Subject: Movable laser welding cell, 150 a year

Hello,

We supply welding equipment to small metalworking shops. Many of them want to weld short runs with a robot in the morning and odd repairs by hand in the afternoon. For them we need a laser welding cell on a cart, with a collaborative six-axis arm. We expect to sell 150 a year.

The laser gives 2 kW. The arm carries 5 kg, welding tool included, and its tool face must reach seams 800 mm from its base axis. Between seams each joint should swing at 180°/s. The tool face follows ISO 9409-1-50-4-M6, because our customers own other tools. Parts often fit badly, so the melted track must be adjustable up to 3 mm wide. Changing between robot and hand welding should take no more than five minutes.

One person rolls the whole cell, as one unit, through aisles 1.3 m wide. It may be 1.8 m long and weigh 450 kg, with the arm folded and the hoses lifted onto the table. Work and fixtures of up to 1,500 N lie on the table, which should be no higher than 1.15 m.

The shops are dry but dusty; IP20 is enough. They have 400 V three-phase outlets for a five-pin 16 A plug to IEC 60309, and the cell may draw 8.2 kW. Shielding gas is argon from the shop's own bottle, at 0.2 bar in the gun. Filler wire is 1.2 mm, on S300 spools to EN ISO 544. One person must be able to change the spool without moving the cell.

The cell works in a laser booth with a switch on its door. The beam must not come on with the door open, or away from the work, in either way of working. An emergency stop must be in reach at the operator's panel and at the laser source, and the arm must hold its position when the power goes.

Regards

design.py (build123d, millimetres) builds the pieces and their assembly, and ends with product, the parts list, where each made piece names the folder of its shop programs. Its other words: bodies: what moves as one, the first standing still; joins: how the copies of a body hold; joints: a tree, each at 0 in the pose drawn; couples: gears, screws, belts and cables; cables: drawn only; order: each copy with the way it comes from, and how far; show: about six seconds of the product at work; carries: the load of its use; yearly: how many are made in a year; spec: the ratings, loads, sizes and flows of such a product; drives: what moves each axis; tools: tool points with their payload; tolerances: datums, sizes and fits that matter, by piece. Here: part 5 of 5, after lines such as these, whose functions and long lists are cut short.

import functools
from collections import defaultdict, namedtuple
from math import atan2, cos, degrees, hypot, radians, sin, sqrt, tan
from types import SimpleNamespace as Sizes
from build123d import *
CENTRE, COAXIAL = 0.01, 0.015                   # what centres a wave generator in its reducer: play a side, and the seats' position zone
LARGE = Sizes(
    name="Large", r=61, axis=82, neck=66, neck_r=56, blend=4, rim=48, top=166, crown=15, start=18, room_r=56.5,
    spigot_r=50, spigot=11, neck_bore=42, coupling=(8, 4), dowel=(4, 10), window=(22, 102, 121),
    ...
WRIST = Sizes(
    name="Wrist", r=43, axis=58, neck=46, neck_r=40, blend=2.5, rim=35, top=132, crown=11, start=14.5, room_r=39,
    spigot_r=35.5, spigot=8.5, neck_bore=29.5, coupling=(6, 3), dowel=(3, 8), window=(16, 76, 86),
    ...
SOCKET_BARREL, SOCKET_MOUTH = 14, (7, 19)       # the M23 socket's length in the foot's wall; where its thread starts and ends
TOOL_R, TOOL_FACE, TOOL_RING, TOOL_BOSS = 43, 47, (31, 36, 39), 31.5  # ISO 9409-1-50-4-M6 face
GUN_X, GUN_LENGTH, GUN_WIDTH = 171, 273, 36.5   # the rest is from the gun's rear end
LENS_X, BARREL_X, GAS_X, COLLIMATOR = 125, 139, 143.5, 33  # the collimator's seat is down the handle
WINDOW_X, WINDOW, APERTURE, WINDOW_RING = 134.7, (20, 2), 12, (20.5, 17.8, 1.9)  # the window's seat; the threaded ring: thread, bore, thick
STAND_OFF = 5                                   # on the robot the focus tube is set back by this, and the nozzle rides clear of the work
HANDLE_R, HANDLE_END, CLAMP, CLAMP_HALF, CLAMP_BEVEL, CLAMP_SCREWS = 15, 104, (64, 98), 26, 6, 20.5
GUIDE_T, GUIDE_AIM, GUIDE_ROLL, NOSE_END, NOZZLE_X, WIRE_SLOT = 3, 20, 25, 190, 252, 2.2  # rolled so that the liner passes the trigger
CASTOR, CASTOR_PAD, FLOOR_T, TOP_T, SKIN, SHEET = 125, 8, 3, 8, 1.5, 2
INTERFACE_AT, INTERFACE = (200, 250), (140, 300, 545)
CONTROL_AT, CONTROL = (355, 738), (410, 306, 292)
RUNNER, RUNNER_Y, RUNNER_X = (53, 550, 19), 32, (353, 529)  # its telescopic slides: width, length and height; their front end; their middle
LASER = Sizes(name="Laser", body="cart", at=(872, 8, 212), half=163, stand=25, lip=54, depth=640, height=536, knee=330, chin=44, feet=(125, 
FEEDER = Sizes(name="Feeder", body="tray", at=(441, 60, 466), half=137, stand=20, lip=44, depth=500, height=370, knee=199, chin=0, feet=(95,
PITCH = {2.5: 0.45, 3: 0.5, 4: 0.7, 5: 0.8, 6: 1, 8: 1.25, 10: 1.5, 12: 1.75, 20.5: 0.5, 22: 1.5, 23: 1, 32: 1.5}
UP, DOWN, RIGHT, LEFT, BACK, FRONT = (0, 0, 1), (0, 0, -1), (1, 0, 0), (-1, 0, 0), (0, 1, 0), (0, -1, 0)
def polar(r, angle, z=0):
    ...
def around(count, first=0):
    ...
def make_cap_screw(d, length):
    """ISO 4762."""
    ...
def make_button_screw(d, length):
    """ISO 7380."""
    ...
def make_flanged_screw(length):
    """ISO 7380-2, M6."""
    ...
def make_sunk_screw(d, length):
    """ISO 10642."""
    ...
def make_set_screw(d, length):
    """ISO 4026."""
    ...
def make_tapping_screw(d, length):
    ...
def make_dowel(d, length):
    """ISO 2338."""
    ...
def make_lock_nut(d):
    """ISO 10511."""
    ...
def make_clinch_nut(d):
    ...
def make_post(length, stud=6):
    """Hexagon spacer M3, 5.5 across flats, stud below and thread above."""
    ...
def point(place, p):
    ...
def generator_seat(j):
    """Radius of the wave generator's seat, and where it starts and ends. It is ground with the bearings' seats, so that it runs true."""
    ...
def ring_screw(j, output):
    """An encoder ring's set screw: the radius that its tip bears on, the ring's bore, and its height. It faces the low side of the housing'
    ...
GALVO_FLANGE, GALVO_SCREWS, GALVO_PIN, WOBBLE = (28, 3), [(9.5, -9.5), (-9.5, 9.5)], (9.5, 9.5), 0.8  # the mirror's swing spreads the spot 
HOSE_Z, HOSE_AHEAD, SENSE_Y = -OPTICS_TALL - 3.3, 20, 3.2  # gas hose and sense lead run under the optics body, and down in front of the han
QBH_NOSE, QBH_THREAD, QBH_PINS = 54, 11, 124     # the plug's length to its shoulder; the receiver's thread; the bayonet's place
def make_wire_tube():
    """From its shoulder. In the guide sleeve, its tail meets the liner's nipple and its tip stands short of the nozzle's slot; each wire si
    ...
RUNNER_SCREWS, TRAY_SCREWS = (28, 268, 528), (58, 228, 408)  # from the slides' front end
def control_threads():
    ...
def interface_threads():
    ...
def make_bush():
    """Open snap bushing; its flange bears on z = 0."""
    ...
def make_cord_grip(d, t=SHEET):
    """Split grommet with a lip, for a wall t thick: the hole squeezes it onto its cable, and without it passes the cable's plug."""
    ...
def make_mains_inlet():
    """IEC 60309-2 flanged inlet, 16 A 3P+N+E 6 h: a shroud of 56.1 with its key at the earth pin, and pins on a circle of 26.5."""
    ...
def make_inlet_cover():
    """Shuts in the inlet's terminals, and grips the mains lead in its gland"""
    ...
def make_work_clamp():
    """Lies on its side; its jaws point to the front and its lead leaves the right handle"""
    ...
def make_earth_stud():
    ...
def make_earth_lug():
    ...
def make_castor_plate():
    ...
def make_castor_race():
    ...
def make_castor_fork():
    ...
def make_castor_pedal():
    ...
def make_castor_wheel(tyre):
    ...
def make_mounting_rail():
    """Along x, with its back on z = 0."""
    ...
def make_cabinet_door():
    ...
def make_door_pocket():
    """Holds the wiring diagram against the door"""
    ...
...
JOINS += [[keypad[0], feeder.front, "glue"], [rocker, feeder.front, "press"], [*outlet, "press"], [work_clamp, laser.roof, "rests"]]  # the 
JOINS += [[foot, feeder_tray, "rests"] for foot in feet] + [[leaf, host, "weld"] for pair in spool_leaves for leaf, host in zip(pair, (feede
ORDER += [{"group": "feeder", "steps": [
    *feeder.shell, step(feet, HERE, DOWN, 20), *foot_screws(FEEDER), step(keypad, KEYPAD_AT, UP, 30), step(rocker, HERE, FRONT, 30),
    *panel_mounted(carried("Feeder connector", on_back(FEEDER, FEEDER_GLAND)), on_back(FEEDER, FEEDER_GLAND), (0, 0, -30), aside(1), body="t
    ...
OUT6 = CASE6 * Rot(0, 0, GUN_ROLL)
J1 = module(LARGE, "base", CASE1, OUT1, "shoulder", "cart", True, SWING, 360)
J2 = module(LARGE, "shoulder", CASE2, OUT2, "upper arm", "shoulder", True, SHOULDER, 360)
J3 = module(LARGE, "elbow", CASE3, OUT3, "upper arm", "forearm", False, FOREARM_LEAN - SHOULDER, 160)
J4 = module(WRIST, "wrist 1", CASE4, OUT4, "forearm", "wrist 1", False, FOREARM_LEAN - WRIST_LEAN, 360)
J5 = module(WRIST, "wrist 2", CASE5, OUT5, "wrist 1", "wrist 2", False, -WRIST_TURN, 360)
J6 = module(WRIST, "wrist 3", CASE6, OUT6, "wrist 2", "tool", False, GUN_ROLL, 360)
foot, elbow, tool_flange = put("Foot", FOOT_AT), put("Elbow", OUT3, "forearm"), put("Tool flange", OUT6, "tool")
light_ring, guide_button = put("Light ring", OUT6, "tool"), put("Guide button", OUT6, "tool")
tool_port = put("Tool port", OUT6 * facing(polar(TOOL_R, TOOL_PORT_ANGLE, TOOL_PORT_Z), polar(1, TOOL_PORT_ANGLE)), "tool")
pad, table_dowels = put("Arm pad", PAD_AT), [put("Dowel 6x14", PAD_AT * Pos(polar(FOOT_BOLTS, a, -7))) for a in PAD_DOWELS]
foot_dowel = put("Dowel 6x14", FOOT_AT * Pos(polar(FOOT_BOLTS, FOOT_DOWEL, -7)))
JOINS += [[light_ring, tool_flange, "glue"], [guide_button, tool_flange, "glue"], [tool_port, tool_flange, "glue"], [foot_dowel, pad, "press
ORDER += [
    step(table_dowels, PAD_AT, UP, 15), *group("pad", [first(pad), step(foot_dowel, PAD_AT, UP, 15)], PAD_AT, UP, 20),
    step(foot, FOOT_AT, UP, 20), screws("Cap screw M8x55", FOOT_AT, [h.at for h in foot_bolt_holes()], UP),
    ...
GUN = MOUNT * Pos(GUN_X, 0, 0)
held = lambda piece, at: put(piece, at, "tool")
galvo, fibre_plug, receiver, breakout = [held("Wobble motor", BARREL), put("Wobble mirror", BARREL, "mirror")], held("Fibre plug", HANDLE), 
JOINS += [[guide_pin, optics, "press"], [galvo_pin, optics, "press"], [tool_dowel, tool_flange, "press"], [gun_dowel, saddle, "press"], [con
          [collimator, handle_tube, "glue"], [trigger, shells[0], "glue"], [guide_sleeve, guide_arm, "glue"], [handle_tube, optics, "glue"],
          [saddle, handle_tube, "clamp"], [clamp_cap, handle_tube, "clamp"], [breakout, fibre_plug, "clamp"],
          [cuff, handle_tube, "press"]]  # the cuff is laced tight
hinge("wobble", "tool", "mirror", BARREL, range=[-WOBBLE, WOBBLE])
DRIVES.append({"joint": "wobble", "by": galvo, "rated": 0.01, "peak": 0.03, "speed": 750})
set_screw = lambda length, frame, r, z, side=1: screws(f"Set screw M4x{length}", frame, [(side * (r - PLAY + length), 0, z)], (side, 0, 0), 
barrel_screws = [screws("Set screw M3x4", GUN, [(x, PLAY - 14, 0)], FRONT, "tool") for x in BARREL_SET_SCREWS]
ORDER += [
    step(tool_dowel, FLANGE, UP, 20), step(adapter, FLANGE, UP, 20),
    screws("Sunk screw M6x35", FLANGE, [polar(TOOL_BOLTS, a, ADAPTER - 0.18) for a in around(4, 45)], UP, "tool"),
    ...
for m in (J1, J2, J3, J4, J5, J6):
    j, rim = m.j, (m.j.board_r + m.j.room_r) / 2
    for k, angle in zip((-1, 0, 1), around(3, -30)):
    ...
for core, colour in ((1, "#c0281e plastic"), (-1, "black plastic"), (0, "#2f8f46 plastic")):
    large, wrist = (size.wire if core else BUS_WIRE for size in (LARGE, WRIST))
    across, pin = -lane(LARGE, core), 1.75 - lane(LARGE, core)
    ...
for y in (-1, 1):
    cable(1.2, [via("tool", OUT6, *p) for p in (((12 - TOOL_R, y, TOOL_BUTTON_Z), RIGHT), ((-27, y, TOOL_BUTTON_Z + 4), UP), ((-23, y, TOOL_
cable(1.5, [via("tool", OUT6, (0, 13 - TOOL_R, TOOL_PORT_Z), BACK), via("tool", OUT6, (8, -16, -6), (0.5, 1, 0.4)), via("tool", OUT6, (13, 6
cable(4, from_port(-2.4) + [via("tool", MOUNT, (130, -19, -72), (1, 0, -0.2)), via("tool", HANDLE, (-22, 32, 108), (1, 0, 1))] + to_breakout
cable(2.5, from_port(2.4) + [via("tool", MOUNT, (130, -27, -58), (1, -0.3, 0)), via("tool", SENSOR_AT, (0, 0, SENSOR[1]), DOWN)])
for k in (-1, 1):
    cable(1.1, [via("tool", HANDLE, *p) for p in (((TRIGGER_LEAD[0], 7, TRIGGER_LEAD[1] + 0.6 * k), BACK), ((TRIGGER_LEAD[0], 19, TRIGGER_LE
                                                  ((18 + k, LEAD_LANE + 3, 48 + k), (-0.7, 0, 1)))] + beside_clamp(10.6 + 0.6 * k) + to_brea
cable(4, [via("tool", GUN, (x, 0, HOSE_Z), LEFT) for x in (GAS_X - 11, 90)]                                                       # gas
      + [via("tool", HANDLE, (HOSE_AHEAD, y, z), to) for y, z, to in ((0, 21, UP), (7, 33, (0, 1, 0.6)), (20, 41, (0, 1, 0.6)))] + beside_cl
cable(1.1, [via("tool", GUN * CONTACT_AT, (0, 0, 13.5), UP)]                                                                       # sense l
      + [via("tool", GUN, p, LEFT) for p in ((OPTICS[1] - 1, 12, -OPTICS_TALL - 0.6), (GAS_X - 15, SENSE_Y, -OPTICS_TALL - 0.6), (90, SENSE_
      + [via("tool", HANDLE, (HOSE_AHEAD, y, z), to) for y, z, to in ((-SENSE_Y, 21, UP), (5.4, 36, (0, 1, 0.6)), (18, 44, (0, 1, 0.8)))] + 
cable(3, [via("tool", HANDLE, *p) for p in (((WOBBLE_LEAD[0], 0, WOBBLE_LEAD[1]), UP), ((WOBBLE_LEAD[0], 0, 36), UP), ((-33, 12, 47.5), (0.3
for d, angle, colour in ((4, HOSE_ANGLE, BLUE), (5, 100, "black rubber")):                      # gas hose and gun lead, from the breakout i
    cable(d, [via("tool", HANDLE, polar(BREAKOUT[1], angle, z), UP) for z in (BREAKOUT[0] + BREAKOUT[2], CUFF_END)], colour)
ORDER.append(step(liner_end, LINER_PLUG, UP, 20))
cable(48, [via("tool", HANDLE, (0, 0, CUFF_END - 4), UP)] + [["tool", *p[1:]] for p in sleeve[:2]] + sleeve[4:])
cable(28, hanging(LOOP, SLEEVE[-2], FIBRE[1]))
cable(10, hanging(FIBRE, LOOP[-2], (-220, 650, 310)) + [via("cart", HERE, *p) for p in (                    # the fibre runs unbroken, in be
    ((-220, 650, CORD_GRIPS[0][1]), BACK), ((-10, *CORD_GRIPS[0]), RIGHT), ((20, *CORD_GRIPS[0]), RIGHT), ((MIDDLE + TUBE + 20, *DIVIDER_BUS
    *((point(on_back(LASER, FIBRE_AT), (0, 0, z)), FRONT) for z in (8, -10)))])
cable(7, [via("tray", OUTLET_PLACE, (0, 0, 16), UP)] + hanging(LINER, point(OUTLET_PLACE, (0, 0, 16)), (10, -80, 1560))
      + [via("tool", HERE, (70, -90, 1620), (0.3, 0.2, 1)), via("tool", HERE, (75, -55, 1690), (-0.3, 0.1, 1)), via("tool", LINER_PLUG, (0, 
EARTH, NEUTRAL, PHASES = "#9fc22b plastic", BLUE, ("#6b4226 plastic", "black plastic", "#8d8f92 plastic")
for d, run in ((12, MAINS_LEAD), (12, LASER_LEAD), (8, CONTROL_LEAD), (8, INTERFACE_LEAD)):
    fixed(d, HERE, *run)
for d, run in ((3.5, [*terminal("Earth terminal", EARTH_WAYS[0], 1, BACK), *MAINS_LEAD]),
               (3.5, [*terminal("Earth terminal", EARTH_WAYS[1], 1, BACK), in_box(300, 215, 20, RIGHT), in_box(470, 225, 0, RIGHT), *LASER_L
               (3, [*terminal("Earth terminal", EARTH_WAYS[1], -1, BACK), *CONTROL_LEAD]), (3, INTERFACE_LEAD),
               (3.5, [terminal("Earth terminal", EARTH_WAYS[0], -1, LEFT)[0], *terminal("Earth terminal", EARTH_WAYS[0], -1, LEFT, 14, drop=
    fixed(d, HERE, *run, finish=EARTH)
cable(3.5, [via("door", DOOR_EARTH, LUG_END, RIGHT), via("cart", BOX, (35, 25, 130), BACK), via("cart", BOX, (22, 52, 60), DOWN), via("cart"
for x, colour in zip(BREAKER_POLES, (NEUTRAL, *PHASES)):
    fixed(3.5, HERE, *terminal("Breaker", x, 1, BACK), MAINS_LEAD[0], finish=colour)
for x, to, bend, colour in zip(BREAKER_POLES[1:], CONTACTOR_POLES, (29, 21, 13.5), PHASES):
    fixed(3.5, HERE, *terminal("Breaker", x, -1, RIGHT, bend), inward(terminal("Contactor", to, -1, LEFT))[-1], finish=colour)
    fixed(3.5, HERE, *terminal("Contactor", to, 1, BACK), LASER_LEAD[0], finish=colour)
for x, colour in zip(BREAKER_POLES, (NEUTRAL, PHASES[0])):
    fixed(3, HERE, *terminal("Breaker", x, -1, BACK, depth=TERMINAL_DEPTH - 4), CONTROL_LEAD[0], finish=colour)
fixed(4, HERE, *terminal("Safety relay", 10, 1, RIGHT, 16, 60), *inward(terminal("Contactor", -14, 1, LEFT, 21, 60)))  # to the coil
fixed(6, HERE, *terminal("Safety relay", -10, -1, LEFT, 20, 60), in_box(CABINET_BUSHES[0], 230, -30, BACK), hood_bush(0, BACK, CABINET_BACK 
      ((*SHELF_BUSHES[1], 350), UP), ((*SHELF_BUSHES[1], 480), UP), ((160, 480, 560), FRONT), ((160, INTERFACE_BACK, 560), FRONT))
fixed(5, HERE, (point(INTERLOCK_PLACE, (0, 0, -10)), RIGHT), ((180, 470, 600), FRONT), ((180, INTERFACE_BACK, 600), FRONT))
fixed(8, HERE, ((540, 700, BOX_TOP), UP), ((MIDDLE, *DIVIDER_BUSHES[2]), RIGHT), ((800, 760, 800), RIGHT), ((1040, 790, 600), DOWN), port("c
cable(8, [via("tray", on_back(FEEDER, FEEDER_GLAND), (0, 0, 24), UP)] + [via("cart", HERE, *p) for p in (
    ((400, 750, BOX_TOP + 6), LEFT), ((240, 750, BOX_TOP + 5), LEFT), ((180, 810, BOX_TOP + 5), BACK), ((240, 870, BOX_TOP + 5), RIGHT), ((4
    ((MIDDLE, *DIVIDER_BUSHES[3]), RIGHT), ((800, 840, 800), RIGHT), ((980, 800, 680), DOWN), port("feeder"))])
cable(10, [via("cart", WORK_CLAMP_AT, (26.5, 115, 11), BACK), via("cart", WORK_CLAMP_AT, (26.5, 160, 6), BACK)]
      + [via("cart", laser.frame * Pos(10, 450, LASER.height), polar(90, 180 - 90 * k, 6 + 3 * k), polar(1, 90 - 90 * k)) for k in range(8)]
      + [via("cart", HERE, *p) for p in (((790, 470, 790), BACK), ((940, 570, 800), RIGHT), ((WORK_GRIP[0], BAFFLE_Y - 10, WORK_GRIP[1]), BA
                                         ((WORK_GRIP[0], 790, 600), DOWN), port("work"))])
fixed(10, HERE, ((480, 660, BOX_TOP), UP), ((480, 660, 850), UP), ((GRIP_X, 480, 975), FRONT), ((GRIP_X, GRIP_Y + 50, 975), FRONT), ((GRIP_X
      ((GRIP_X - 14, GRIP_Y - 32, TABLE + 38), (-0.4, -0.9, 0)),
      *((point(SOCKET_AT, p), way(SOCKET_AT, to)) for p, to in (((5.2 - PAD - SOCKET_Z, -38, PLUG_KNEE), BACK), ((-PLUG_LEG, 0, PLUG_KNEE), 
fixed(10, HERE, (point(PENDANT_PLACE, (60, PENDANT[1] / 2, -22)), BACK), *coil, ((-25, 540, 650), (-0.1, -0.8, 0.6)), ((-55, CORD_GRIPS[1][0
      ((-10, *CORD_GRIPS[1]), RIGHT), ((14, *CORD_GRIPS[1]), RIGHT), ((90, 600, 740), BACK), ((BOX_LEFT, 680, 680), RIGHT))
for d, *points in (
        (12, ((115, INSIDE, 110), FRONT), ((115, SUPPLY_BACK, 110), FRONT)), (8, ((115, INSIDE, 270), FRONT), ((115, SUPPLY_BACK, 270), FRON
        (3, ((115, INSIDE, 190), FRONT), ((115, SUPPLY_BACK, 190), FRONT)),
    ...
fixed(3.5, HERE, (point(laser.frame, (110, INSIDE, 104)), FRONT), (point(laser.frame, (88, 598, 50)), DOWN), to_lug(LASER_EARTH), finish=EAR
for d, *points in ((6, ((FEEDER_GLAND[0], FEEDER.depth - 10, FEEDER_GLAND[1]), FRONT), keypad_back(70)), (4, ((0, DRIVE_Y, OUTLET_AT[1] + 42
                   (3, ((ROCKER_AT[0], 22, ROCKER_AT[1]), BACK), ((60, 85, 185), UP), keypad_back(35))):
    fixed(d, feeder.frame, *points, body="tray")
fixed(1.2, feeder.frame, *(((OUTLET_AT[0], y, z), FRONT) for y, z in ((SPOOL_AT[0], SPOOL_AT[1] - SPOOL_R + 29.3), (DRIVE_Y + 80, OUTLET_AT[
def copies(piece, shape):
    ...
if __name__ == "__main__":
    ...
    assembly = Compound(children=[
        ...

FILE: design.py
        *copies("Cabinet door", make_cabinet_door()),  # Cabinet door
        *copies("Door pocket", make_door_pocket()),  # Door pocket
        *copies("Lock keep", make_lock_keep()),  # Lock keep
        *copies("Pendant hook", make_pendant_hook()),  # Pendant hook
        *copies("Hook plate", make_hook_plate()),  # Hook plate
        *copies("Lead hanger", make_lead_hanger()),  # Lead hanger
        *copies("Cord grip", make_cord_grip(10)),  # Cord grip
        *copies("Mains grip", make_cord_grip(12)),  # Mains grip
        *copies("Table grip", make_cord_grip(10, TOP_T)),  # Table grip
        *copies("Earth stud", make_earth_stud()),  # Earth stud
        *copies("Earth lug", make_earth_lug()),  # Earth lug
        *copies("Bush", make_bush()),  # Bush
        *copies("Castor plate", make_castor_plate()),  # Castor plate
        *copies("Castor race", make_castor_race()),  # Castor race
        *copies("Castor fork", make_castor_fork()),  # Castor fork
        *copies("Castor pedal", make_castor_pedal()),  # Castor pedal
        *copies("Castor hub", make_castor_wheel(False)),  # Castor hub
        *copies("Castor tyre", make_castor_wheel(True)),  # Castor tyre
        *copies("Hinge fixed leaf", make_hinge_leaf(0)),  # Hinge fixed leaf
        *copies("Hinge moving leaf", make_hinge_leaf(1)),  # Hinge moving leaf
        *copies("Lock body", make_lock_body()),  # Lock body
        *copies("Lock barrel", make_lock_barrel()),  # Lock barrel
        *copies("Lock tongue", make_lock_tongue()),  # Lock tongue
        *copies("Latch body", make_latch_body()),  # Latch body
        *copies("Latch wing", make_latch_wing()),  # Latch wing
        *copies("Panel nut", make_panel_nut()),  # Panel nut
        *copies("Panel nut M32", make_panel_nut(32)),  # Panel nut M32
        *copies("Mains inlet", make_mains_inlet()),  # Mains inlet
        *copies("Inlet cover", make_inlet_cover()),  # Inlet cover
        *copies("Interlock socket", make_connector(9)),  # Interlock socket
        *copies("Work clamp", make_work_clamp()),  # Work clamp
        *copies("Mounting rail", make_mounting_rail()),  # Mounting rail
        *copies("End stop", make_switchgear("End stop")),  # End stop
        *copies("Earth terminal", make_switchgear("Earth terminal")),  # Earth terminal
        *copies("Breaker", make_switchgear("Breaker")),  # Breaker
        *copies("Contactor", make_switchgear("Contactor")),  # Contactor
        *copies("Safety relay", make_switchgear("Safety relay")),  # Safety relay
        *copies("Control box", make_enclosure(CONTROL, control_threads())),  # Control box
        *copies("Interface cabinet", make_enclosure(INTERFACE, interface_threads())),  # Interface cabinet
        *copies("Pendant body", make_pendant_body()),  # Pendant body
        *copies("Pendant screen", make_pendant_screen()),  # Pendant screen
        *copies("Pendant grip", make_pendant_grip()),  # Pendant grip
        *copies("Pendant stop", make_mushroom(15, 0)),  # Pendant stop
        *copies("Laser front", make_case_front(LASER)),  # Laser front
        *copies("Laser floor", make_case_deck(LASER, False)),  # Laser floor
        *copies("Laser roof", make_case_deck(LASER, True)),  # Laser roof
        *copies("Laser back", make_case_back(LASER)),  # Laser back
        *copies("Laser left cover", make_case_cover(LASER, -1)),  # Laser left cover
        *copies("Laser right cover", make_case_cover(LASER, 1)),  # Laser right cover
        *copies("Laser handle bar", make_handle_bar(LASER)),  # Laser handle bar
        *copies("Feeder front", make_case_front(FEEDER)),  # Feeder front
        *copies("Feeder floor", make_case_deck(FEEDER, False)),  # Feeder floor
        *copies("Feeder roof", make_case_deck(FEEDER, True)),  # Feeder roof
        *copies("Feeder back", make_case_back(FEEDER)),  # Feeder back
        *copies("Feeder left cover", make_case_cover(FEEDER, -1)),  # Feeder left cover
        *copies("Feeder right cover", make_case_cover(FEEDER, 1)),  # Feeder right cover
        *copies("Feeder handle bar", make_handle_bar(FEEDER)),  # Feeder handle bar
        *copies("Laser trim", make_laser_trim()),  # Laser trim
        *copies("Laser stile", make_laser_stile()),  # Laser stile
        *copies("Left cheek", make_cheek(-1)),  # Left cheek
        *copies("Right cheek", make_cheek(1)),  # Right cheek
        *copies("Feeder spine", make_feeder_spine()),  # Feeder spine
        *copies("Cover tab", make_cover_tab()),  # Cover tab
        *copies("Unit castor", make_unit_castor()),  # Unit castor
        *copies("Unit wheel", make_unit_wheel()),  # Unit wheel
        *copies("Feeder foot", make_feeder_foot()),  # Feeder foot
        *copies("Screen", make_screen(False)),  # Screen
        *copies("Screen glass", make_screen(True)),  # Screen glass
        *copies("Status bar", make_status_bar()),  # Status bar
        *copies("Stop base", make_stop_base()),  # Stop base
        *copies("Stop button", make_mushroom(21, 10)),  # Stop button
        *copies("Key switch", make_key_switch()),  # Key switch
        *copies("Key", make_key()),  # Key
        *copies("Connector", make_connector(12)),  # Connector
        *copies("Mains connector", make_connector(18, 32)),  # Mains connector
        *copies("Feeder connector", make_connector(10.5)),  # Feeder connector
        *copies("Work socket", make_connector(8)),  # Work socket
        *copies("Gas valve", make_gas_valve()),  # Gas valve
        *copies("Fan", make_fan()),  # Fan
        *copies("Fibre module", make_fibre_module()),  # Fibre module
        *copies("Laser supply", make_laser_supply()),  # Laser supply
        *copies("Keypad", make_keypad()),  # Keypad
        *copies("Keypad display", make_keypad_display()),  # Keypad display
        *copies("Speed knob", make_speed_knob()),  # Speed knob
        *copies("Feed key", make_keypad_key(11)),  # Feed key
        *copies("Mode key", make_keypad_key(6)),  # Mode key
        *copies("Keypad lamp", make_keypad_key(3.5)),  # Keypad lamp
        *copies("Rocker", make_rocker()),  # Rocker
        *copies("Outlet", make_outlet(False)),  # Outlet
        *copies("Outlet nipple", make_outlet(True)),  # Outlet nipple
        *copies("Wire drive", make_wire_drive()),  # Wire drive
        *copies("Wire tube", make_wire_tube()),  # Wire tube
        *copies("Spool hub", make_spool_hub()),  # Spool hub
        *copies("Spool", make_spool()),  # Spool
        *copies("Hub nut", make_hub_nut()),  # Hub nut
        *copies("Button screw M3x6", make_button_screw(3, 6)),  # Button screw M3x6
        *copies("Button screw M4x6", make_button_screw(4, 6)),  # Button screw M4x6
        *copies("Button screw M4x8", make_button_screw(4, 8)),  # Button screw M4x8
        *copies("Button screw M4x10", make_button_screw(4, 10)),  # Button screw M4x10
        *copies("Button screw M4x16", make_button_screw(4, 16)),  # Button screw M4x16
        *copies("Button screw M5x8", make_button_screw(5, 8)),  # Button screw M5x8
        *copies("Button screw M6x12", make_button_screw(6, 12)),  # Button screw M6x12
        *copies("Button screw M8x12", make_button_screw(8, 12)),  # Button screw M8x12
        *copies("Cap screw M3x6", make_cap_screw(3, 6)),  # Cap screw M3x6
        *copies("Cap screw M3x8", make_cap_screw(3, 8)),  # Cap screw M3x8
        *copies("Cap screw M3x12", make_cap_screw(3, 12)),  # Cap screw M3x12
        *copies("Cap screw M3x14", make_cap_screw(3, 14)),  # Cap screw M3x14
        *copies("Cap screw M3x20", make_cap_screw(3, 20)),  # Cap screw M3x20
        *copies("Cap screw M3x30", make_cap_screw(3, 30)),  # Cap screw M3x30
        *copies("Cap screw M4x10", make_cap_screw(4, 10)),  # Cap screw M4x10
        *copies("Cap screw M4x25", make_cap_screw(4, 25)),  # Cap screw M4x25
        *copies("Cap screw M5x12", make_cap_screw(5, 12)),  # Cap screw M5x12
        *copies("Cap screw M5x45", make_cap_screw(5, 45)),  # Cap screw M5x45
        *copies("Cap screw M5x55", make_cap_screw(5, 55)),  # Cap screw M5x55
        *copies("Cap screw M8x55", make_cap_screw(8, 55)),  # Cap screw M8x55
        *copies("Clinch nut M3", make_clinch_nut(3)),  # Clinch nut M3
        *copies("Clinch nut M4", make_clinch_nut(4)),  # Clinch nut M4
        *copies("Dowel 2x6", make_dowel(2, 6)),  # Dowel 2x6
        *copies("Dowel 3x8", make_dowel(3, 8)),  # Dowel 3x8
        *copies("Dowel 4x10", make_dowel(4, 10)),  # Dowel 4x10
        *copies("Dowel 4x20", make_dowel(4, 20)),  # Dowel 4x20
        *copies("Dowel 6x14", make_dowel(6, 14)),  # Dowel 6x14
        *copies("Flanged screw M6x10", make_flanged_screw(10)),  # Flanged screw M6x10
        *copies("Lock nut M4", make_lock_nut(4)),  # Lock nut M4
        *copies("Lock nut M5", make_lock_nut(5)),  # Lock nut M5
        *copies("Lock nut M6", make_lock_nut(6)),  # Lock nut M6
        *copies("Post M3x6", make_post(6)),  # Post M3x6
        *copies("Post M3x15", make_post(15)),  # Post M3x15
        *copies("Post M3x18", make_post(18)),  # Post M3x18
        *copies("Post M3x20", make_post(20)),  # Post M3x20
        *copies("Post M3x25", make_post(25)),  # Post M3x25
        *copies("Post M3x30", make_post(30)),  # Post M3x30
        *copies("Post M3x35", make_post(35)),  # Post M3x35
        *copies("Set screw M3x4", make_set_screw(3, 4)),  # Set screw M3x4
        *copies("Set screw M4x5", make_set_screw(4, 5)),  # Set screw M4x5
        *copies("Set screw M4x6", make_set_screw(4, 6)),  # Set screw M4x6
        *copies("Sunk screw M3x8", make_sunk_screw(3, 8)),  # Sunk screw M3x8
        *copies("Sunk screw M3x10", make_sunk_screw(3, 10)),  # Sunk screw M3x10
        *copies("Sunk screw M4x12", make_sunk_screw(4, 12)),  # Sunk screw M4x12
        *copies("Sunk screw M5x20", make_sunk_screw(5, 20)),  # Sunk screw M5x20
        *copies("Sunk screw M6x35", make_sunk_screw(6, 35)),  # Sunk screw M6x35
        *copies("Tapping screw 4.2x16", make_tapping_screw(4.2, 16)),  # Tapping screw 4.2x16
        *copies("Tapping screw 4.8x13", make_tapping_screw(4.8, 13)),  # Tapping screw 4.8x13
    ])

ORANGE, ORANGE_PLASTIC, GRAPHITE, ANODISED = "#f7a81b paint", "#f7a81b plastic", "#38393b paint", "#1f2022 anodised"
BLACK, DOOR, SLATE, GREY, YELLOW, RED = "#222325 paint", "#303234 paint", "#4b4e51 paint", "#66686b paint", "#f5b31c paint", "#e23b22 plastic"
LARGE_GEAR = "strain wave reducer size 25, 100:1, hollow, with an 85 mm crossed roller output bearing for 258 N m of tilt, and both lip seals"
WRIST_GEAR = "strain wave reducer size 17, 100:1, hollow, with crossed roller output bearing and both lip seals"
LARGE_MOTOR = "frameless brushless motor 100 x 26, 48 V, 0.11 N m/A: 1.8 N m rated at 16.5 A, 2.7 N m peak at 25 A, 3750 rpm"
WRIST_MOTOR = "frameless brushless motor 64 x 17, 48 V, 0.10 N m/A: 0.45 N m rated at 4.5 A, 0.8 N m peak at 8 A, 3750 rpm"
LARGE_BRAKE, WRIST_BRAKE = "spring-applied brake 68 x 16 with a centring spigot, 48 V 7 W, 2 N m", "spring-applied brake 48 x 12 with a centring spigot, 48 V 7 W, 0.5 N m"
LARGE_ENCODER, WRIST_ENCODER = (f"bearingless absolute multi-turn magnetic encoder {d} mm, 3.3 V, without battery, with a centring skirt and a read head for the motor ring" for d in (71, 51))
LARGE_BEARING, WRIST_BEARING = "ball bearing 6806-2RS 30 x 42 x 7", "BEARING 6804"
CASTOR_UNIT, UNIT_CASTOR = "swivel castor 75 mm, 250 kg, with a pedal brake at the front", "castor 50 mm, 40 kg, M6"
PIANO_HINGE, CAM_LOCK = "weld-on piano hinge 156 mm", "keyed cam lock 22 mm, a quarter turn with detents"
WING_LATCH = "quarter-turn wing latch 22 mm with detents"
TRAY_SLIDE = "telescopic slide 53 x 19 x 550 with end stops and a hold-in detent, 600 travel, 40 kg a pair lying flat"
PENDANT_UNIT, TOUCH_PANEL = "teach pendant 10.4 inch, 24 V, with stop button, enabling grip and lead", "touch panel 7 inch, 24 V 6 W"
STOP_UNIT, KEY_UNIT = "emergency stop 22 mm, two opening contacts, 24 V", "key switch 22 mm, 24 V: off, hand, robot"
KEYPAD_UNIT = "feeder keypad with motor driver, 24 V 4 A"
GALVO = "galvanometer scanner motor 15 V with position sensor and 1080 nm mirror"
WIRE_OUTLET, LINER_END = "wire outlet with liner nipple", "liner plug with its cap"


def female(d, start, end):
    return {"male": False, "d": d, "pitch": PITCH[d], "from": list(start), "to": list(end)}


def male(d, start, end):
    return {**female(d, start, end), "male": True}


def upward(d, points, z=0, depth=12):
    return [female(d, (*p, z), (*p, z + depth)) for p in points]


def box_threads(holes):
    return [female(6, at, Vector(*at) + Vector(*along) * 12) for at, along in holes]


def panel_thread(length):
    return [male(22, (0, 0, 0), (0, 0, -length))]


def race_threads(j):
    count, m, _, r = j.flange_screws
    return [female(m, polar(r, a, j.plate), polar(r, a, j.plate + 9)) for a in around(count, 30)]


def ring_thread(j, output):
    _, bore, z = ring_screw(j, output)
    return [female(3, (-bore - 4, 0, z), (-bore, 0, z))]


def rotor_tolerances(j):
    """The chain that centres the wave generator: from the reducer's pilot, by both bearings, to its seat on the shaft."""
    on = lambda r, z0, z1: [r, 0, (z0 + z1) / 2]
    in_line = lambda bore: {"at": bore, "size": "H7", "position": COAXIAL}
    front, rear = (on(j.bearing[1], z, z + j.bearing[2]) for z in j.bearings_z)
    pilot, spigot, (wave, span) = on(j.pilot[0], j.gear_z[3], j.pilot[1]), on(j.stator[0] - CENTRE, j.stator[2], j.seat), generator_seat(j)
    return {f"{j.name} housing": {"features": [in_line(pilot), in_line(front)]},
            f"{j.name} brake plate": {"datums": [[j.plate_screws, 0, j.seat], spigot], "features": [{"at": spigot, "size": "h6"}, in_line(rear)]},
            f"{j.name} rotor shaft": {"features": [{"at": on(wave, *span), "size": "h5"}]}}


def spacer(length):
    return {"bought": f"hexagon spacer M3 x {length}, male and female", "finish": "steel", "grams": round(0.18 * length + 0.3, 1),
            "threads": [male(3, (0, 0, 0), (0, 0, -6)), female(3, (0, 0, length), (0, 0, length - min(8, length - 1)))]}


ABOVE = [(-16, 10, -35, 33, -35, 127), (-72, 9, -36, 24, -49, 181)]
SEAM = [(-11.8, 16.3, -56.3, 19.3, -34.7, 121.9), (-22.4, 20.9, -58, 19.7, -36.6, 132.7), (-37.3, 22.1, -59, 17.1, -39.8, 147.5),
        (-54.9, 19.3, -59, 12.3, -44.4, 164.6), (-72.1, 13.5, -57.6, 7.2, -49.3, 181)]


def arm_to(angles, seconds, **more):
    return {"move": {drive["joint"]: angle for drive, angle in zip(DRIVES, angles)}, "seconds": seconds, **more}


product = {
    "name": "Collaborative laser welding cell on a cart",
    "yearly": 150,
    "pieces": {
        "Large housing": {"folder": "large_housing", "material": "aluminium A356", "finish": ORANGE},
        "Large cap": {"folder": "large_cap", "material": "PC-ABS", "finish": ORANGE_PLASTIC},
        "Large gasket": {"folder": "large_gasket", "material": "foam", "finish": "black rubber"},
        "Large band": {"folder": "large_band", "material": "TPE", "finish": ORANGE_PLASTIC},
        "Large output flange": {"folder": "large_output_flange", "material": "aluminium 6061-T6", "finish": ANODISED},
        "Large cable tube": {"folder": "large_cable_tube", "material": "aluminium 6061-T6", "finish": "aluminium"},
        "Large rotor shaft": {"folder": "large_rotor_shaft", "material": "alloy steel 42CrMo4", "finish": "steel"},
        "Large brake plate": {"folder": "large_brake_plate", "material": "aluminium 6061-T6", "finish": "aluminium"},
        "Large drive board": {"folder": "large_drive_board", "material": "FR4", "finish": "green"},
        "Large output bearing outer race": {"bought": LARGE_GEAR, "finish": "steel", "grams": 430},
        "Large output bearing inner race": {"bought": LARGE_GEAR, "finish": "steel", "grams": 440, "threads": race_threads(LARGE)},
        "Large lip seal": {"bought": LARGE_GEAR, "finish": "black rubber", "grams": 5, "material": "rubber NBR"},
        "Large inner seal": {"bought": LARGE_GEAR, "finish": "black rubber", "grams": 3, "material": "rubber NBR"},
        "Large circular spline": {"bought": LARGE_GEAR, "finish": "steel", "grams": 290},
        "Large flexspline": {"bought": LARGE_GEAR, "finish": "steel", "grams": 55},
        "Large wave generator": {"bought": LARGE_GEAR, "finish": "steel", "grams": 160},
        "Large stator": {"bought": LARGE_MOTOR, "finish": "copper", "grams": 520},
        "Large magnet ring": {"bought": LARGE_MOTOR, "finish": "blackened steel", "grams": 190},
        "Large bearing outer ring": {"bought": LARGE_BEARING, "finish": "steel", "grams": 17},
        "Large bearing inner ring": {"bought": LARGE_BEARING, "finish": "steel", "grams": 9},
        "Large brake body": {"bought": LARGE_BRAKE, "finish": "blackened steel", "grams": 230},
        "Large brake disc": {"bought": LARGE_BRAKE, "finish": "steel", "grams": 30},
        "Large encoder head": {"bought": LARGE_ENCODER, "finish": "dark green plastic", "grams": 14},
        "Large motor encoder ring": {"bought": "incremental magnetic encoder ring with hub, 28 mm bore", "finish": "blackened steel", "grams": 20, "threads": ring_thread(LARGE, False)},
        "Large output encoder ring": {"bought": "absolute magnetic encoder ring with hub, 22 mm bore", "finish": "blackened steel", "grams": 22, "threads": ring_thread(LARGE, True)},
        "Wrist housing": {"folder": "wrist_housing", "material": "aluminium A356", "finish": ORANGE},
        "Wrist cap": {"folder": "wrist_cap", "material": "PC-ABS", "finish": ORANGE_PLASTIC},
        "Wrist gasket": {"folder": "wrist_gasket", "material": "foam", "finish": "black rubber"},
        "Wrist band": {"folder": "wrist_band", "material": "TPE", "finish": ORANGE_PLASTIC},
        "Wrist output flange": {"folder": "wrist_output_flange", "material": "aluminium 6061-T6", "finish": ANODISED},
        "Wrist cable tube": {"folder": "wrist_cable_tube", "material": "aluminium 6061-T6", "finish": "aluminium"},
        "Wrist rotor shaft": {"folder": "wrist_rotor_shaft", "material": "alloy steel 42CrMo4", "finish": "steel"},
        "Wrist brake plate": {"folder": "wrist_brake_plate", "material": "aluminium 6061-T6", "finish": "aluminium"},
        "Wrist drive board": {"folder": "wrist_drive_board", "material": "FR4", "finish": "green"},
        "Wrist output bearing outer race": {"bought": WRIST_GEAR, "finish": "steel", "grams": 125},
        "Wrist output bearing inner race": {"bought": WRIST_GEAR, "finish": "steel", "grams": 105, "threads": race_threads(WRIST)},
        "Wrist lip seal": {"bought": WRIST_GEAR, "finish": "black rubber", "grams": 3, "material": "rubber NBR"},
        "Wrist inner seal": {"bought": WRIST_GEAR, "finish": "black rubber", "grams": 1, "material": "rubber NBR"},
        "Wrist circular spline": {"bought": WRIST_GEAR, "finish": "steel", "grams": 120},
        "Wrist flexspline": {"bought": WRIST_GEAR, "finish": "steel", "grams": 25},
        "Wrist wave generator": {"bought": WRIST_GEAR, "finish": "steel", "grams": 55},
        "Wrist stator": {"bought": WRIST_MOTOR, "finish": "copper", "grams": 160},
        "Wrist magnet ring": {"bought": WRIST_MOTOR, "finish": "blackened steel", "grams": 55},
        "Wrist bearing outer ring": {"bought": WRIST_BEARING, "finish": "steel", "grams": 12},
        "Wrist bearing inner ring": {"bought": WRIST_BEARING, "finish": "steel", "grams": 6},
        "Wrist brake body": {"bought": WRIST_BRAKE, "finish": "blackened steel", "grams": 95},
        "Wrist brake disc": {"bought": WRIST_BRAKE, "finish": "steel", "grams": 15},
        "Wrist encoder head": {"bought": WRIST_ENCODER, "finish": "dark green plastic", "grams": 8},
        "Wrist motor encoder ring": {"bought": "incremental magnetic encoder ring with hub, 18 mm bore", "finish": "blackened steel", "grams": 10, "threads": ring_thread(WRIST, False)},
        "Wrist output encoder ring": {"bought": "absolute magnetic encoder ring with hub, 14 mm bore", "finish": "blackened steel", "grams": 11, "threads": ring_thread(WRIST, True)},
        "Arm pad": {"folder": "arm_pad", "material": "aluminium 6061-T6", "finish": ANODISED},
        "Foot": {"folder": "foot", "material": "aluminium A356", "finish": ORANGE},
        "Upper tube": {"folder": "upper_tube", "material": "aluminium 6061-T6", "finish": GRAPHITE},
        "Elbow": {"folder": "elbow", "material": "aluminium A356", "finish": ORANGE},
        "Forearm tube": {"folder": "forearm_tube", "material": "aluminium 6061-T6", "finish": GRAPHITE},
        "Tool flange": {"folder": "tool_flange", "material": "aluminium 6061-T6", "finish": ANODISED},
        "Light ring": {"folder": "light_ring", "material": "acrylic", "finish": "#dcecf0 plastic"},
        "Tool board": {"folder": "tool_board", "material": "FR4", "finish": "green"},
        "Lead grommet": {"bought": "slit silicone sleeve grommet for a 7 mm hole", "finish": "black rubber", "grams": 0.3, "material": "silicone"},
        "Foot socket": {"bought": "keyed M23 hybrid flange socket 48 V 30 A with four signal poles", "finish": ORANGE, "grams": 60, "threads": [male(23, *((0, 0, z) for z in SOCKET_MOUTH))]},
        "Arm plug": {"bought": "keyed M23 hybrid angled cable plug 48 V 30 A with four signal poles and a coupling nut", "finish": "steel", "grams": 110, "threads": [female(23, (0, 0, SOCKET_MOUTH[0]), (0, 0, SOCKET_MOUTH[1] + 1))]},
        "Guide button": {"bought": "signal push button with saddle bezel", "finish": "black plastic", "grams": 12},
        "Tool port": {"bought": "M8 panel socket, 6 poles, 12 V", "finish": "steel", "grams": 8},
        "Adapter": {"folder": "adapter", "material": "aluminium 6061-T6", "finish": "aluminium"},
        "Hand grip": {"folder": "hand_grip", "material": "aluminium 6061-T6", "finish": ANODISED},
        "Bracket": {"folder": "bracket", "material": "aluminium 6061-T6", "finish": "#e4e4e8 paint"},
        "Clamp saddle": {"folder": "clamp_saddle", "material": "aluminium 6061-T6", "finish": "aluminium"},
        "Clamp cap": {"folder": "clamp_cap", "material": "aluminium 6061-T6", "finish": "aluminium"},
        "Optics body": {"folder": "optics_body", "material": "aluminium 6061-T6", "finish": ANODISED},
        "Right gun shell": {"folder": "right_gun_shell", "material": "PA12", "finish": "#333538 plastic"},
        "Left gun shell": {"folder": "left_gun_shell", "material": "PA12", "finish": "#333538 plastic"},
        "Lens spacer": {"folder": "lens_spacer", "material": "aluminium 6061-T6", "finish": ANODISED},
        "Window drawer": {"folder": "window_drawer", "material": "aluminium 6061-T6", "finish": ANODISED},
        "Drawer gasket": {"folder": "drawer_gasket", "material": "foam", "finish": "black rubber"},
        "Nose": {"folder": "nose", "material": "phenolic laminate", "finish": "#1f2022 plastic"},
        "Focus tube": {"folder": "focus_tube", "material": "stainless steel 303", "finish": "stainless steel", "threads": [female(12, (0, 0, NOZZLE_X), (0, 0, NOZZLE_X - 14))]},
        "Nozzle": {"folder": "nozzle", "material": "copper", "finish": "copper", "threads": [male(12, (0, 0, NOZZLE_X - 11), (0, 0, NOZZLE_X - 3))]},
        "Handle tube": {"folder": "handle_tube", "material": "aluminium 6061-T6", "finish": "aluminium", "threads": [female(22, (0, 0, HANDLE_END), (0, 0, HANDLE_END - QBH_THREAD - 3))]},
        "Guide arm": {"folder": "guide_arm", "material": "aluminium 5052-H32", "finish": ANODISED},
        "Guide sleeve": {"folder": "guide_sleeve", "material": "phenolic laminate", "finish": "#1f2022 plastic", "threads": [female(6, (0, 0, 30), (0, 0, 19))]},
        "Clamp knob": {"bought": "knurled knob M5 x 32", "finish": "black plastic", "grams": 14, "threads": [male(5, (0, 0, 0), (0, 0, -32))]},

        "Clamp sensor": {"bought": "inductive proximity sensor 6.5 x 25, flush, 2 mm range on any metal, 12 V, with one opening and one closing output", "finish": "stainless steel", "grams": 6},
        "Drawer screw": {"bought": "captive knurled screw M3 x 9", "finish": "stainless steel", "grams": 2, "threads": [male(3, (0, 0, -5), (0, 0, -9))]},
        "Trigger": {"bought": "trigger switch, two stages, 24 V", "finish": "#e8541e plastic", "grams": 12},
        "Wobble motor": {"bought": GALVO, "finish": "blackened steel", "grams": 55},
        "Contact pin": {"bought": "spring contact pin 3 x 7", "finish": "brass", "grams": 0.4},
        "Wobble mirror": {"bought": GALVO, "finish": "chrome", "grams": 5},
        "Focus lens": {"bought": "plano-convex lens 20 mm, f 150, fused silica", "finish": "clear", "grams": 3, "material": "glass"},
        "Window": {"bought": "protective window 20 x 2, fused silica", "finish": "clear", "grams": 1.5, "material": "glass"},
        "Collimator": {"bought": "collimating lens 16 mm, f 50, fused silica", "finish": "clear", "grams": 2, "material": "glass"},
        "Window seal": {"bought": "ORING 14x1.5", "material": "rubber FKM"},
        "Window ring": {"bought": "threaded retaining ring M20.5 x 0.5 for 20 mm optics", "finish": ANODISED, "grams": 0.4, "material": "aluminium 6061-T6", "threads": [male(WINDOW_RING[0], (0, 0, 0), (0, 0, WINDOW_RING[2]))]},
        "Gas elbow": {"bought": "swivel barb elbow M5 with gasket, for a 4 mm hose", "finish": "brass", "grams": 4, "threads": [male(5, (0, 0, 0), (0, 0, 5))]},
        "Fibre receiver": {"bought": "QBH receiver with bayonet, clamping ring and interlock contacts, M22 x 1.5", "finish": "aluminium", "grams": 60,
                           "threads": [male(22, (0, 0, HANDLE_END - QBH_THREAD), (0, 0, HANDLE_END))]},
        "Fibre plug": {"bought": "QBH fibre plug 2 kW with interlock rings", "finish": "steel", "grams": 110},
        "Breakout": {"bought": "clip-on gas coupling and keyed signal plug of the sleeve", "finish": "black plastic", "grams": 25},
        "Cuff": {"bought": "laced cuff of the cable sleeve", "finish": "black rubber", "grams": 35, "material": "leather"},
        "Liner end": {"bought": LINER_END, "finish": "black plastic", "grams": 20},
        "Liner cap": {"bought": LINER_END, "finish": "#e8541e plastic", "grams": 4},
        "Front post": {"folder": "front_post", "material": "mild steel S235", "finish": BLACK},
        "Rear post": {"folder": "rear_post", "material": "mild steel S235", "finish": BLACK},
        "Long rail": {"folder": "long_rail", "material": "mild steel S235", "finish": BLACK},
        "Short rail": {"folder": "short_rail", "material": "mild steel S235", "finish": BLACK},
        "Side rail": {"folder": "side_rail", "material": "mild steel S235", "finish": BLACK},
        "Front top rail": {"folder": "front_top_rail", "material": "mild steel S235", "finish": BLACK},
        "Rear top rail": {"folder": "rear_top_rail", "material": "mild steel S235", "finish": BLACK},
        "Short top rail": {"folder": "short_top_rail", "material": "mild steel S235", "finish": BLACK},
        "Top beam": {"folder": "top_beam", "material": "mild steel S235", "finish": BLACK},
        "Castor pad": {"folder": "castor_pad", "material": "mild steel S235", "finish": BLACK},
        "Wheel chock": {"folder": "wheel_chock", "material": "mild steel S235", "finish": BLACK},
        "Floor plate": {"folder": "floor_plate", "material": "mild steel S235", "finish": BLACK},
        "Top plate": {"folder": "top_plate", "material": "mild steel S235", "finish": BLACK},
        "Left wall": {"folder": "left_wall", "material": "steel DC01", "finish": BLACK},
        "Right wall": {"folder": "right_wall", "material": "steel DC01", "finish": BLACK},
        "Rear wall": {"folder": "rear_wall", "material": "steel DC01", "finish": BLACK},
        "Divider": {"folder": "divider", "material": "steel DC01", "finish": BLACK},
        "Air baffle": {"folder": "air_baffle", "material": "steel DC01", "finish": BLACK},
        "Partition": {"folder": "partition", "material": "steel DC01", "finish": BLACK},
        "Shelf": {"folder": "shelf", "material": "steel DC01", "finish": BLACK},
        "Feeder tray": {"folder": "feeder_tray", "material": "steel DC01", "finish": BLACK},
        "Slide channel": {"bought": TRAY_SLIDE, "finish": "zinc steel", "grams": 550},
        "Slide middle": {"bought": TRAY_SLIDE, "finish": "zinc steel", "grams": 450},
        "Slide runner": {"bought": TRAY_SLIDE, "finish": "zinc steel", "grams": 300, "threads": upward(4, [(0, y) for y in TRAY_SCREWS], RUNNER[2] - 8, 8)},
        "Cabinet tub": {"folder": "cabinet_tub", "material": "steel DC01", "finish": BLACK},
        "Cabinet hood": {"folder": "cabinet_hood", "material": "steel DC01", "finish": BLACK},
        "Gear bracket": {"folder": "gear_bracket", "material": "steel DC01", "finish": BLACK},
        "Cabinet door": {"folder": "cabinet_door", "material": "steel DC01", "finish": DOOR},
        "Door pocket": {"folder": "door_pocket", "material": "steel DC01", "finish": BLACK},
        "Lock keep": {"folder": "lock_keep", "material": "steel DC01", "finish": BLACK},
        "Pendant hook": {"folder": "pendant_hook", "material": "steel DC01", "finish": "#c9cacc paint"},
        "Hook plate": {"folder": "hook_plate", "material": "steel DC01", "finish": "#c9cacc paint"},
        "Lead hanger": {"folder": "lead_hanger", "material": "steel DC01", "finish": "#c9cacc paint"},
        "Cord grip": {"bought": "split grommet 40 mm with strain relief, for a 10 mm cable", "finish": "black rubber", "grams": 14, "material": "TPE"},
        "Mains grip": {"bought": "split grommet 40 mm with strain relief, for a 12 mm cable", "finish": "black rubber", "grams": 14, "material": "TPE"},
        "Table grip": {"bought": "split grommet 40 mm with strain relief, for a 10 mm cable and 8 mm plate", "finish": "black rubber", "grams": 20, "material": "TPE"},
        "Earth stud": {"bought": "weld stud M5 x 10, for earth", "finish": "copper", "grams": 2, "material": "mild steel S235", "threads": [male(5, (0, 0, 0.8), (0, 0, 10))]},
        "Earth lug": {"bought": "ring terminal M5, 2.5 mm2", "finish": "zinc steel", "grams": 1.2, "material": "copper"},
        "Bush": {"bought": "open cable bushing 40 mm", "finish": "black plastic", "grams": 6},
        "Castor plate": {"bought": CASTOR_UNIT, "finish": BLACK, "grams": 330},
        "Castor race": {"bought": CASTOR_UNIT, "finish": "brass", "grams": 130},
        "Castor fork": {"bought": CASTOR_UNIT, "finish": BLACK, "grams": 330},
        "Castor pedal": {"bought": CASTOR_UNIT, "finish": "zinc steel", "grams": 55},
        "Castor hub": {"bought": CASTOR_UNIT, "finish": "#c8c8c8 plastic", "grams": 70},
        "Castor tyre": {"bought": CASTOR_UNIT, "finish": "black plastic", "grams": 70},
        "Hinge fixed leaf": {"bought": PIANO_HINGE, "finish": BLACK, "grams": 55, "material": "mild steel S235"},
        "Hinge moving leaf": {"bought": PIANO_HINGE, "finish": BLACK, "grams": 50, "material": "mild steel S235"},
        "Lock body": {"bought": CAM_LOCK, "finish": "chrome", "grams": 40, "threads": panel_thread(14)},
        "Lock barrel": {"bought": CAM_LOCK, "finish": "chrome", "grams": 30, "threads": [female(5, (0, 0, -18.9), (0, 0, -9))]},
        "Lock tongue": {"bought": "lock cam 42 mm with a square hole", "finish": "zinc steel", "grams": 12},
        "Latch body": {"bought": WING_LATCH, "finish": "black plastic", "grams": 12, "threads": panel_thread(14)},
        "Latch wing": {"bought": WING_LATCH, "finish": "black plastic", "grams": 14, "threads": upward(5, [(0, 0)], -LATCH_GRIP - 1.9, 9.9)},
        "Panel nut": {"bought": "lock nut M22 x 1.5", "finish": "zinc steel", "grams": 9, "threads": [female(22, (0, 0, 0), (0, 0, 5))]},
        "Panel nut M32": {"bought": "lock nut M32 x 1.5", "finish": "zinc steel", "grams": 15, "threads": [female(32, (0, 0, 0), (0, 0, 5))]},
        "Mains inlet": {"bought": "IEC 60309 flanged mains inlet 400 V 16 A, three phases, neutral and earth", "finish": "#c0281e plastic", "grams": 160},
        "Inlet cover": {"bought": "terminal cover for a flanged inlet, with a gland for a 12 mm cable", "finish": "#d8d8d2 plastic", "grams": 70},
        "Interlock socket": {"bought": "keyed four-pole signal socket 24 V with its plug, for the booth's door switch", "finish": "#e6c619 plastic", "grams": 30, "threads": panel_thread(10)},
        "Work clamp": {"bought": "spring work clamp with copper jaws, for the 24 V contact loop", "finish": "zinc steel", "grams": 140},
        "Mounting rail": {"bought": "slotted top-hat rail EN 60715 TH 35-7.5, 275 long", "finish": "zinc steel", "grams": 85, "material": "galvanised steel DX51D"},
        "End stop": {"bought": "clip-on end stop for a 35 mm rail", "finish": "#8d8f92 plastic", "grams": 9},
        "Earth terminal": {"bought": "protective earth terminal block, four ways of 6 mm2, clipped on and bonded to a 35 mm rail", "finish": EARTH, "grams": 70},
        "Breaker": {"bought": "circuit breaker 400 V 16 A, four poles, with residual current trip, clipped on a 35 mm rail", "finish": "#d8d8d2 plastic", "grams": 480},
        "Contactor": {"bought": "safety contactor 400 V 18 A, three poles, 24 V coil, clipped on a 35 mm rail", "finish": "#d8d8d2 plastic", "grams": 850},
        "Safety relay": {"bought": "safety relay 24 V, two channels, clipped on a 35 mm rail", "finish": "#e6c619 plastic", "grams": 260},
        "Control box": {"bought": "robot controller 230 V; 48 V out, 15 A and 30 A peak, with a settable limit on its mains draw, a 54 V brake chopper, two-channel safety inputs and outputs, and safe monitoring of the tool's zone and tilt", "finish": GREY, "grams": 13600, "threads": box_threads(control_threads())},
        "Interface cabinet": {"bought": "welding interface with 24 V 5 A supply and door interlock input", "finish": GREY, "grams": 6500, "threads": box_threads(interface_threads())},
        "Pendant body": {"bought": PENDANT_UNIT, "finish": "#8d8f92 plastic", "grams": 850},
        "Pendant screen": {"bought": PENDANT_UNIT, "finish": "#101418 plastic", "grams": 250},
        "Pendant grip": {"bought": PENDANT_UNIT, "finish": "black rubber", "grams": 170},
        "Pendant stop": {"bought": PENDANT_UNIT, "finish": RED, "grams": 30},
        "Laser front": {"folder": "laser_front", "material": "steel DC01", "finish": SLATE},
        "Laser floor": {"folder": "laser_floor", "material": "steel DC01", "finish": SLATE},
        "Laser roof": {"folder": "laser_roof", "material": "steel DC01", "finish": SLATE},
        "Laser back": {"folder": "laser_back", "material": "steel DC01", "finish": SLATE},
        "Laser left cover": {"folder": "laser_left_cover", "material": "steel DC01", "finish": YELLOW},
        "Laser right cover": {"folder": "laser_right_cover", "material": "steel DC01", "finish": YELLOW},
        "Laser handle bar": {"folder": "laser_handle_bar", "material": "aluminium 6061-T6", "finish": SLATE},
        "Feeder front": {"folder": "feeder_front", "material": "steel DC01", "finish": SLATE},
        "Feeder floor": {"folder": "feeder_floor", "material": "steel DC01", "finish": SLATE},
        "Feeder roof": {"folder": "feeder_roof", "material": "steel DC01", "finish": SLATE},
        "Feeder back": {"folder": "feeder_back", "material": "steel DC01", "finish": SLATE},
        "Feeder left cover": {"folder": "feeder_left_cover", "material": "steel DC01", "finish": YELLOW},
        "Feeder right cover": {"folder": "feeder_right_cover", "material": "steel DC01", "finish": YELLOW},
        "Feeder handle bar": {"folder": "feeder_handle_bar", "material": "aluminium 6061-T6", "finish": SLATE},
        "Laser trim": {"folder": "laser_trim", "material": "steel DC01", "finish": SLATE},
        "Laser stile": {"folder": "laser_stile", "material": "steel DC01", "finish": SLATE},
        "Left cheek": {"folder": "left_cheek", "material": "acetal (POM)", "finish": "#3c3f42 plastic"},
        "Right cheek": {"folder": "right_cheek", "material": "acetal (POM)", "finish": "#3c3f42 plastic"},
        "Feeder spine": {"folder": "feeder_spine", "material": "steel DC01", "finish": SLATE},
        "Cover tab": {"folder": "cover_tab", "material": "steel DC01", "finish": SLATE},
        "Unit castor": {"bought": UNIT_CASTOR, "finish": "zinc steel", "grams": 160, "threads": [female(6, (0, 0, 0), (0, 0, -12))]},
        "Unit wheel": {"bought": UNIT_CASTOR, "finish": "black plastic", "grams": 55},
        "Feeder foot": {"bought": "rubber foot 70 x 15, M6", "finish": "black rubber", "grams": 65, "threads": [female(6, (0, 0, 0), (0, 0, -12))]},
        "Screen": {"bought": TOUCH_PANEL, "finish": "#77797c plastic", "grams": 520, "threads": upward(3, SCREEN_SCREWS, depth=5)},
        "Screen glass": {"bought": TOUCH_PANEL, "finish": "#5f7488 plastic", "grams": 70},
        "Status bar": {"bought": "green LED light bar 24 V 3 W", "finish": "#7dffb0 plastic", "grams": 35},
        "Stop base": {"bought": STOP_UNIT, "finish": "#f2c318 plastic", "grams": 45, "threads": panel_thread(30)},
        "Stop button": {"bought": STOP_UNIT, "finish": RED, "grams": 18},
        "Key switch": {"bought": KEY_UNIT, "finish": "chrome", "grams": 60, "threads": panel_thread(30)},
        "Key": {"bought": KEY_UNIT, "finish": "steel", "grams": 14},
        "Connector": {"bought": "keyed twelve-pole signal connector 24 V with its plug", "finish": "black plastic", "grams": 40, "threads": panel_thread(10)},
        "Mains connector": {"bought": "keyed five-pole mains connector 400 V 16 A with its plug, earth first", "finish": "#c0281e plastic", "grams": 110, "threads": [male(32, (0, 0, 0), (0, 0, -10))]},
        "Feeder connector": {"bought": "keyed seven-pole connector 24 V 5 A with its plug", "finish": "steel", "grams": 40, "threads": panel_thread(10)},
        "Work socket": {"bought": "single-pole signal socket 24 V with its plug, for the work lead", "finish": "#2a55a8 plastic", "grams": 30, "threads": panel_thread(10)},
        "Gas valve": {"bought": "bulkhead solenoid valve for argon, 24 V 4 W, 4 mm hose", "finish": "brass", "grams": 110, "threads": panel_thread(45)},
        "Fan": {"bought": "fan 140 x 38, 24 V 40 W, 8 m3/min", "finish": "black plastic", "grams": 600, "material": "PBT-GF30"},
        "Fibre module": {"bought": "air-cooled fibre laser module 2 kW, 1080 nm, on its ducted heat sink", "finish": "aluminium", "grams": 36000, "threads": upward(6, MODULE_SCREWS, SHEET)},
        "Laser supply": {"bought": "diode driver and laser controller 400 V three-phase 7.7 kW, fused, with 24 V out, a 15 V galvanometer driver, and two-channel interlock inputs that the key selects: contact loop or robot enable", "finish": "zinc steel", "grams": 9000, "threads": upward(6, SUPPLY_SCREWS, SHEET)},
        "Keypad": {"bought": KEYPAD_UNIT, "finish": "#26282a plastic", "grams": 220},
        "Keypad display": {"bought": KEYPAD_UNIT, "finish": "#d6efe4 plastic", "grams": 8},
        "Speed knob": {"bought": KEYPAD_UNIT, "finish": RED, "grams": 8},
        "Feed key": {"bought": KEYPAD_UNIT, "finish": "white plastic", "grams": 2},
        "Mode key": {"bought": KEYPAD_UNIT, "finish": "#b8b8b8 plastic", "grams": 1},
        "Keypad lamp": {"bought": KEYPAD_UNIT, "finish": "white plastic", "grams": 0.3},
        "Rocker": {"bought": "lit rocker switch 24 V 16 A", "finish": "#e8541e plastic", "grams": 14},
        "Outlet": {"bought": WIRE_OUTLET, "finish": "#3c3f42 plastic", "grams": 45},
        "Outlet nipple": {"bought": WIRE_OUTLET, "finish": "brass", "grams": 55},
        "Wire drive": {"bought": "four-roll wire drive with guide tubes and gear motor, 24 V 60 W", "finish": "aluminium", "grams": 2600, "threads": upward(6, [(-50, 55), (50, 55)]) + box_threads([(TUBE_REST, DOWN)])},
        "Wire tube": {"bought": "wire guide tube M6 with a tip for 1.2 mm wire", "finish": "copper", "grams": 14, "threads": [male(6, (0, 0, 0), (0, 0, -8))]},
        "Spool hub": {"bought": "spool hub 50 x 103 with drive pin and drag brake", "finish": "black plastic", "grams": 300, "threads": upward(6, [(-36, 0), (36, 0)]) + [male(22, (0, 0, HUB_END - 0.5), (0, 0, HUB_END + 10))]},
        "Spool": {"bought": "S300 spool of 1.2 mm welding wire", "finish": "copper", "grams": 12000},
        "Hub nut": {"bought": "spool nut M22 x 1.5", "finish": "black plastic", "grams": 35, "threads": upward(22, [(0, 0)], HUB_END, 8)},
        "Button screw M3x6": {"bought": "ISO7380 M3x6", "finish": "blackened steel"},
        "Button screw M4x6": {"bought": "ISO7380 M4x6", "finish": "zinc steel"},
        "Button screw M4x8": {"bought": "ISO7380 M4x8", "finish": "blackened steel"},
        "Button screw M4x10": {"bought": "ISO7380 M4x10", "finish": "zinc steel"},
        "Button screw M4x16": {"bought": "ISO7380 M4x16", "finish": "blackened steel"},
        "Button screw M5x8": {"bought": "ISO7380 M5x8", "finish": "blackened steel"},
        "Button screw M6x12": {"bought": "ISO7380 M6x12", "finish": "zinc steel"},
        "Button screw M8x12": {"bought": "ISO7380 M8x12", "finish": "blackened steel"},
        "Cap screw M3x6": {"bought": "ISO4762 M3x6"},
        "Cap screw M3x8": {"bought": "ISO4762 M3x8"},
        "Cap screw M3x12": {"bought": "ISO4762 M3x12"},
        "Cap screw M3x14": {"bought": "ISO4762 M3x14"},
        "Cap screw M3x20": {"bought": "ISO4762 M3x20"},
        "Cap screw M3x30": {"bought": "ISO4762 M3x30"},
        "Cap screw M4x10": {"bought": "ISO4762 M4x10"},
        "Cap screw M4x25": {"bought": "ISO4762 M4x25"},
        "Cap screw M5x12": {"bought": "ISO4762 M5x12"},
        "Cap screw M5x45": {"bought": "ISO4762 M5x45"},
        "Cap screw M5x55": {"bought": "ISO4762 M5x55"},
        "Cap screw M8x55": {"bought": "ISO4762 M8x55"},
        "Clinch nut M3": {"bought": "CLINCH M3"},
        "Clinch nut M4": {"bought": "CLINCH M4"},
        "Dowel 2x6": {"bought": "ISO2338 2x6"},
        "Dowel 3x8": {"bought": "ISO2338 3x8"},
        "Dowel 4x10": {"bought": "ISO2338 4x10"},
        "Dowel 4x20": {"bought": "ISO2338 4x20"},
        "Dowel 6x14": {"bought": "ISO2338 6x14"},
        "Flanged screw M6x10": {"bought": "flanged button head socket screw M6 x 10, ISO 7380-2", "finish": "blackened steel", "grams": 3.6, "threads": [male(6, (0, 0, 0), (0, 0, -10))]},
        "Lock nut M4": {"bought": "ISO10511 M4"},
        "Lock nut M5": {"bought": "ISO7040 M5"},
        "Lock nut M6": {"bought": "ISO7040 M6"},
        "Post M3x6": spacer(6),
        "Post M3x15": spacer(15),
        "Post M3x18": spacer(18),
        "Post M3x20": spacer(20),
        "Post M3x25": spacer(25),
        "Post M3x30": spacer(30),
        "Post M3x35": spacer(35),
        "Set screw M3x4": {"bought": "ISO4026 M3x4"},
        "Set screw M4x5": {"bought": "ISO4026 M4x5"},
        "Set screw M4x6": {"bought": "ISO4026 M4x6"},
        "Sunk screw M3x8": {"bought": "ISO10642 M3x8", "finish": "blackened steel"},
        "Sunk screw M3x10": {"bought": "ISO10642 M3x10", "finish": "blackened steel"},
        "Sunk screw M4x12": {"bought": "ISO10642 M4x12", "finish": "blackened steel"},
        "Sunk screw M5x20": {"bought": "ISO10642 M5x20", "finish": "blackened steel"},
        "Sunk screw M6x35": {"bought": "ISO10642 M6x35", "finish": "blackened steel"},
        "Tapping screw 4.2x16": {"bought": "TAPPING 4.2x16"},
        "Tapping screw 4.8x13": {"bought": "TAPPING 4.8x13"},
    },
    "bodies": BODIES,
    "joins": JOINS,
    "joints": JOINTS,
    "couples": COUPLES,
    "drives": DRIVES,
    "tolerances": {**rotor_tolerances(LARGE), **rotor_tolerances(WRIST)},
    "tools": [{"on": "Tool flange-1", "at": point(OUT6, (0, 0, -TOOL_FACE)), "payload_kg": 5}],

    # Rails
    #   400 V three-phase 16 A: mains inlet, whose plug is the cell's disconnector -> breaker -> control box (230 V from one phase: 1 A on average, 8 A peak, held to 2.2 A while the laser's control lead reports the beam),
    #   and through the contactor -> laser supply (12 A).
    #   Earth: inlet -> earth terminal on the rail. From there one core each to the stud in the cabinet, which is one weldment with the cart and has a strap to its door;
    #   in the laser's lead to its connector and the stud in its case; and in the control box's lead, which passes it on to the interface cabinet.
    #   48 V 15 A, 30 A peak: control box -> arm plug -> foot socket -> red and black pair, from drive board to drive board -> tool board.
    #   The controller shares this out among the axes, and its chopper takes the braking energy above 54 V, also after a stop.
    #   The elbow's board feeds the wrist through a 7 A fuse, and each board's 3.3 V converter has a fuse of its own.
    #   24 V 5 A: interface cabinet -> safety relay -> contactor coil; pendant 0.5 A from the control box.
    #   24 V 10 A: laser supply -> fans 3 x 1.7 A, screen, light bar, gas valve, and the feeder's keypad (4 A). +-15 V 1 A: laser supply -> wobble motor.
    #   12 V 0.3 A (gate drivers, tool port) and 3.3 V 0.1 A (controller, encoders) on each board, each from a step-down converter.
    # Drives, sensors and stops
    #   Each joint's motor (three blue leads; 25 A peak large, 8 A wrist), 48 V brake (white) and two encoders (grey) go to the drive board in its cap.
    #   Phase shunts measure the motor's current in both directions; the output encoder counts turns without power.
    #   The green four-core lead chains the six boards and the tool board to the control box: the bus pair, a gate line and a brake line.
    #   Guide button and tool port: tool board. The port feeds the clamp sensor (12 V, two inputs), and its lead brings two start signals to the sleeve's breakout.
    #   Wobble motor, gas and fibre: laser supply, gas valve and fibre module, through the sleeve.
    #   Wire drive and rocker: the feeder's keypad, by the laser's feeder lead. Key switch, fans, screen and light bar: laser supply.
    #   The laser emits only while the fibre plug's rings lie in their receiver and the booth's door switch is closed (interlock socket, interface cabinet), and then
    #   - key at hand: while the trigger is pulled, and the loop from the insulated nozzle through the work to the work clamp conducts (sense lead, work lead);
    #   - key at robot: while both start signals are on, and the control box's two-channel safety output says that the nozzle points down inside the zone set over
    #     the table (the laser's control lead). The start signals need the clamp sensor to see the gun. The contact loop is not used, and the nozzle touches nothing.
    #   Stop buttons on pendant and laser: in series on the control box's safety input. It opens the gate line, the brake line and the 48 V, so that
    #   the bridges go off and the brakes set whatever the motors feed back; through the interface cabinet and the safety relay it drops the laser's contactor.
    "cables": CABLES,
    "order": ORDER,
    "show": [arm_to(ABOVE[0], 1.3), arm_to(SEAM[0], 0.4), {"light": True, "seconds": 0.2}, *(arm_to((*angles, WOBBLE * (-1) ** k), 0.6, steady=True) for k, angles in enumerate(SEAM[1:])),
             {"light": False, "seconds": 0.1}, arm_to(ABOVE[1], 0.4), arm_to((0,) * len(DRIVES), 1.4)],
    "carries": [{"on": ["Top plate-1"], "newtons": 1500}],
    # The mass is an estimate: arm 22 kg, laser 74, feeder with wire 30, controls 25, and a steel cart of about 200
    "spec": {"grams": 350000, "volts": 400, "watts": 8200, "ip": 20, "mates": [["Tool flange-1", "PCD 50"]],
             "flows": [{"of": "argon", "bar": 0.2, "in": point(GUN, (GAS_X - 9, 0, HOSE_Z)), "out": point(GUN, (GUN_LENGTH - STAND_OFF - 10, 0, 0)), "bore": 1.5}]},
}
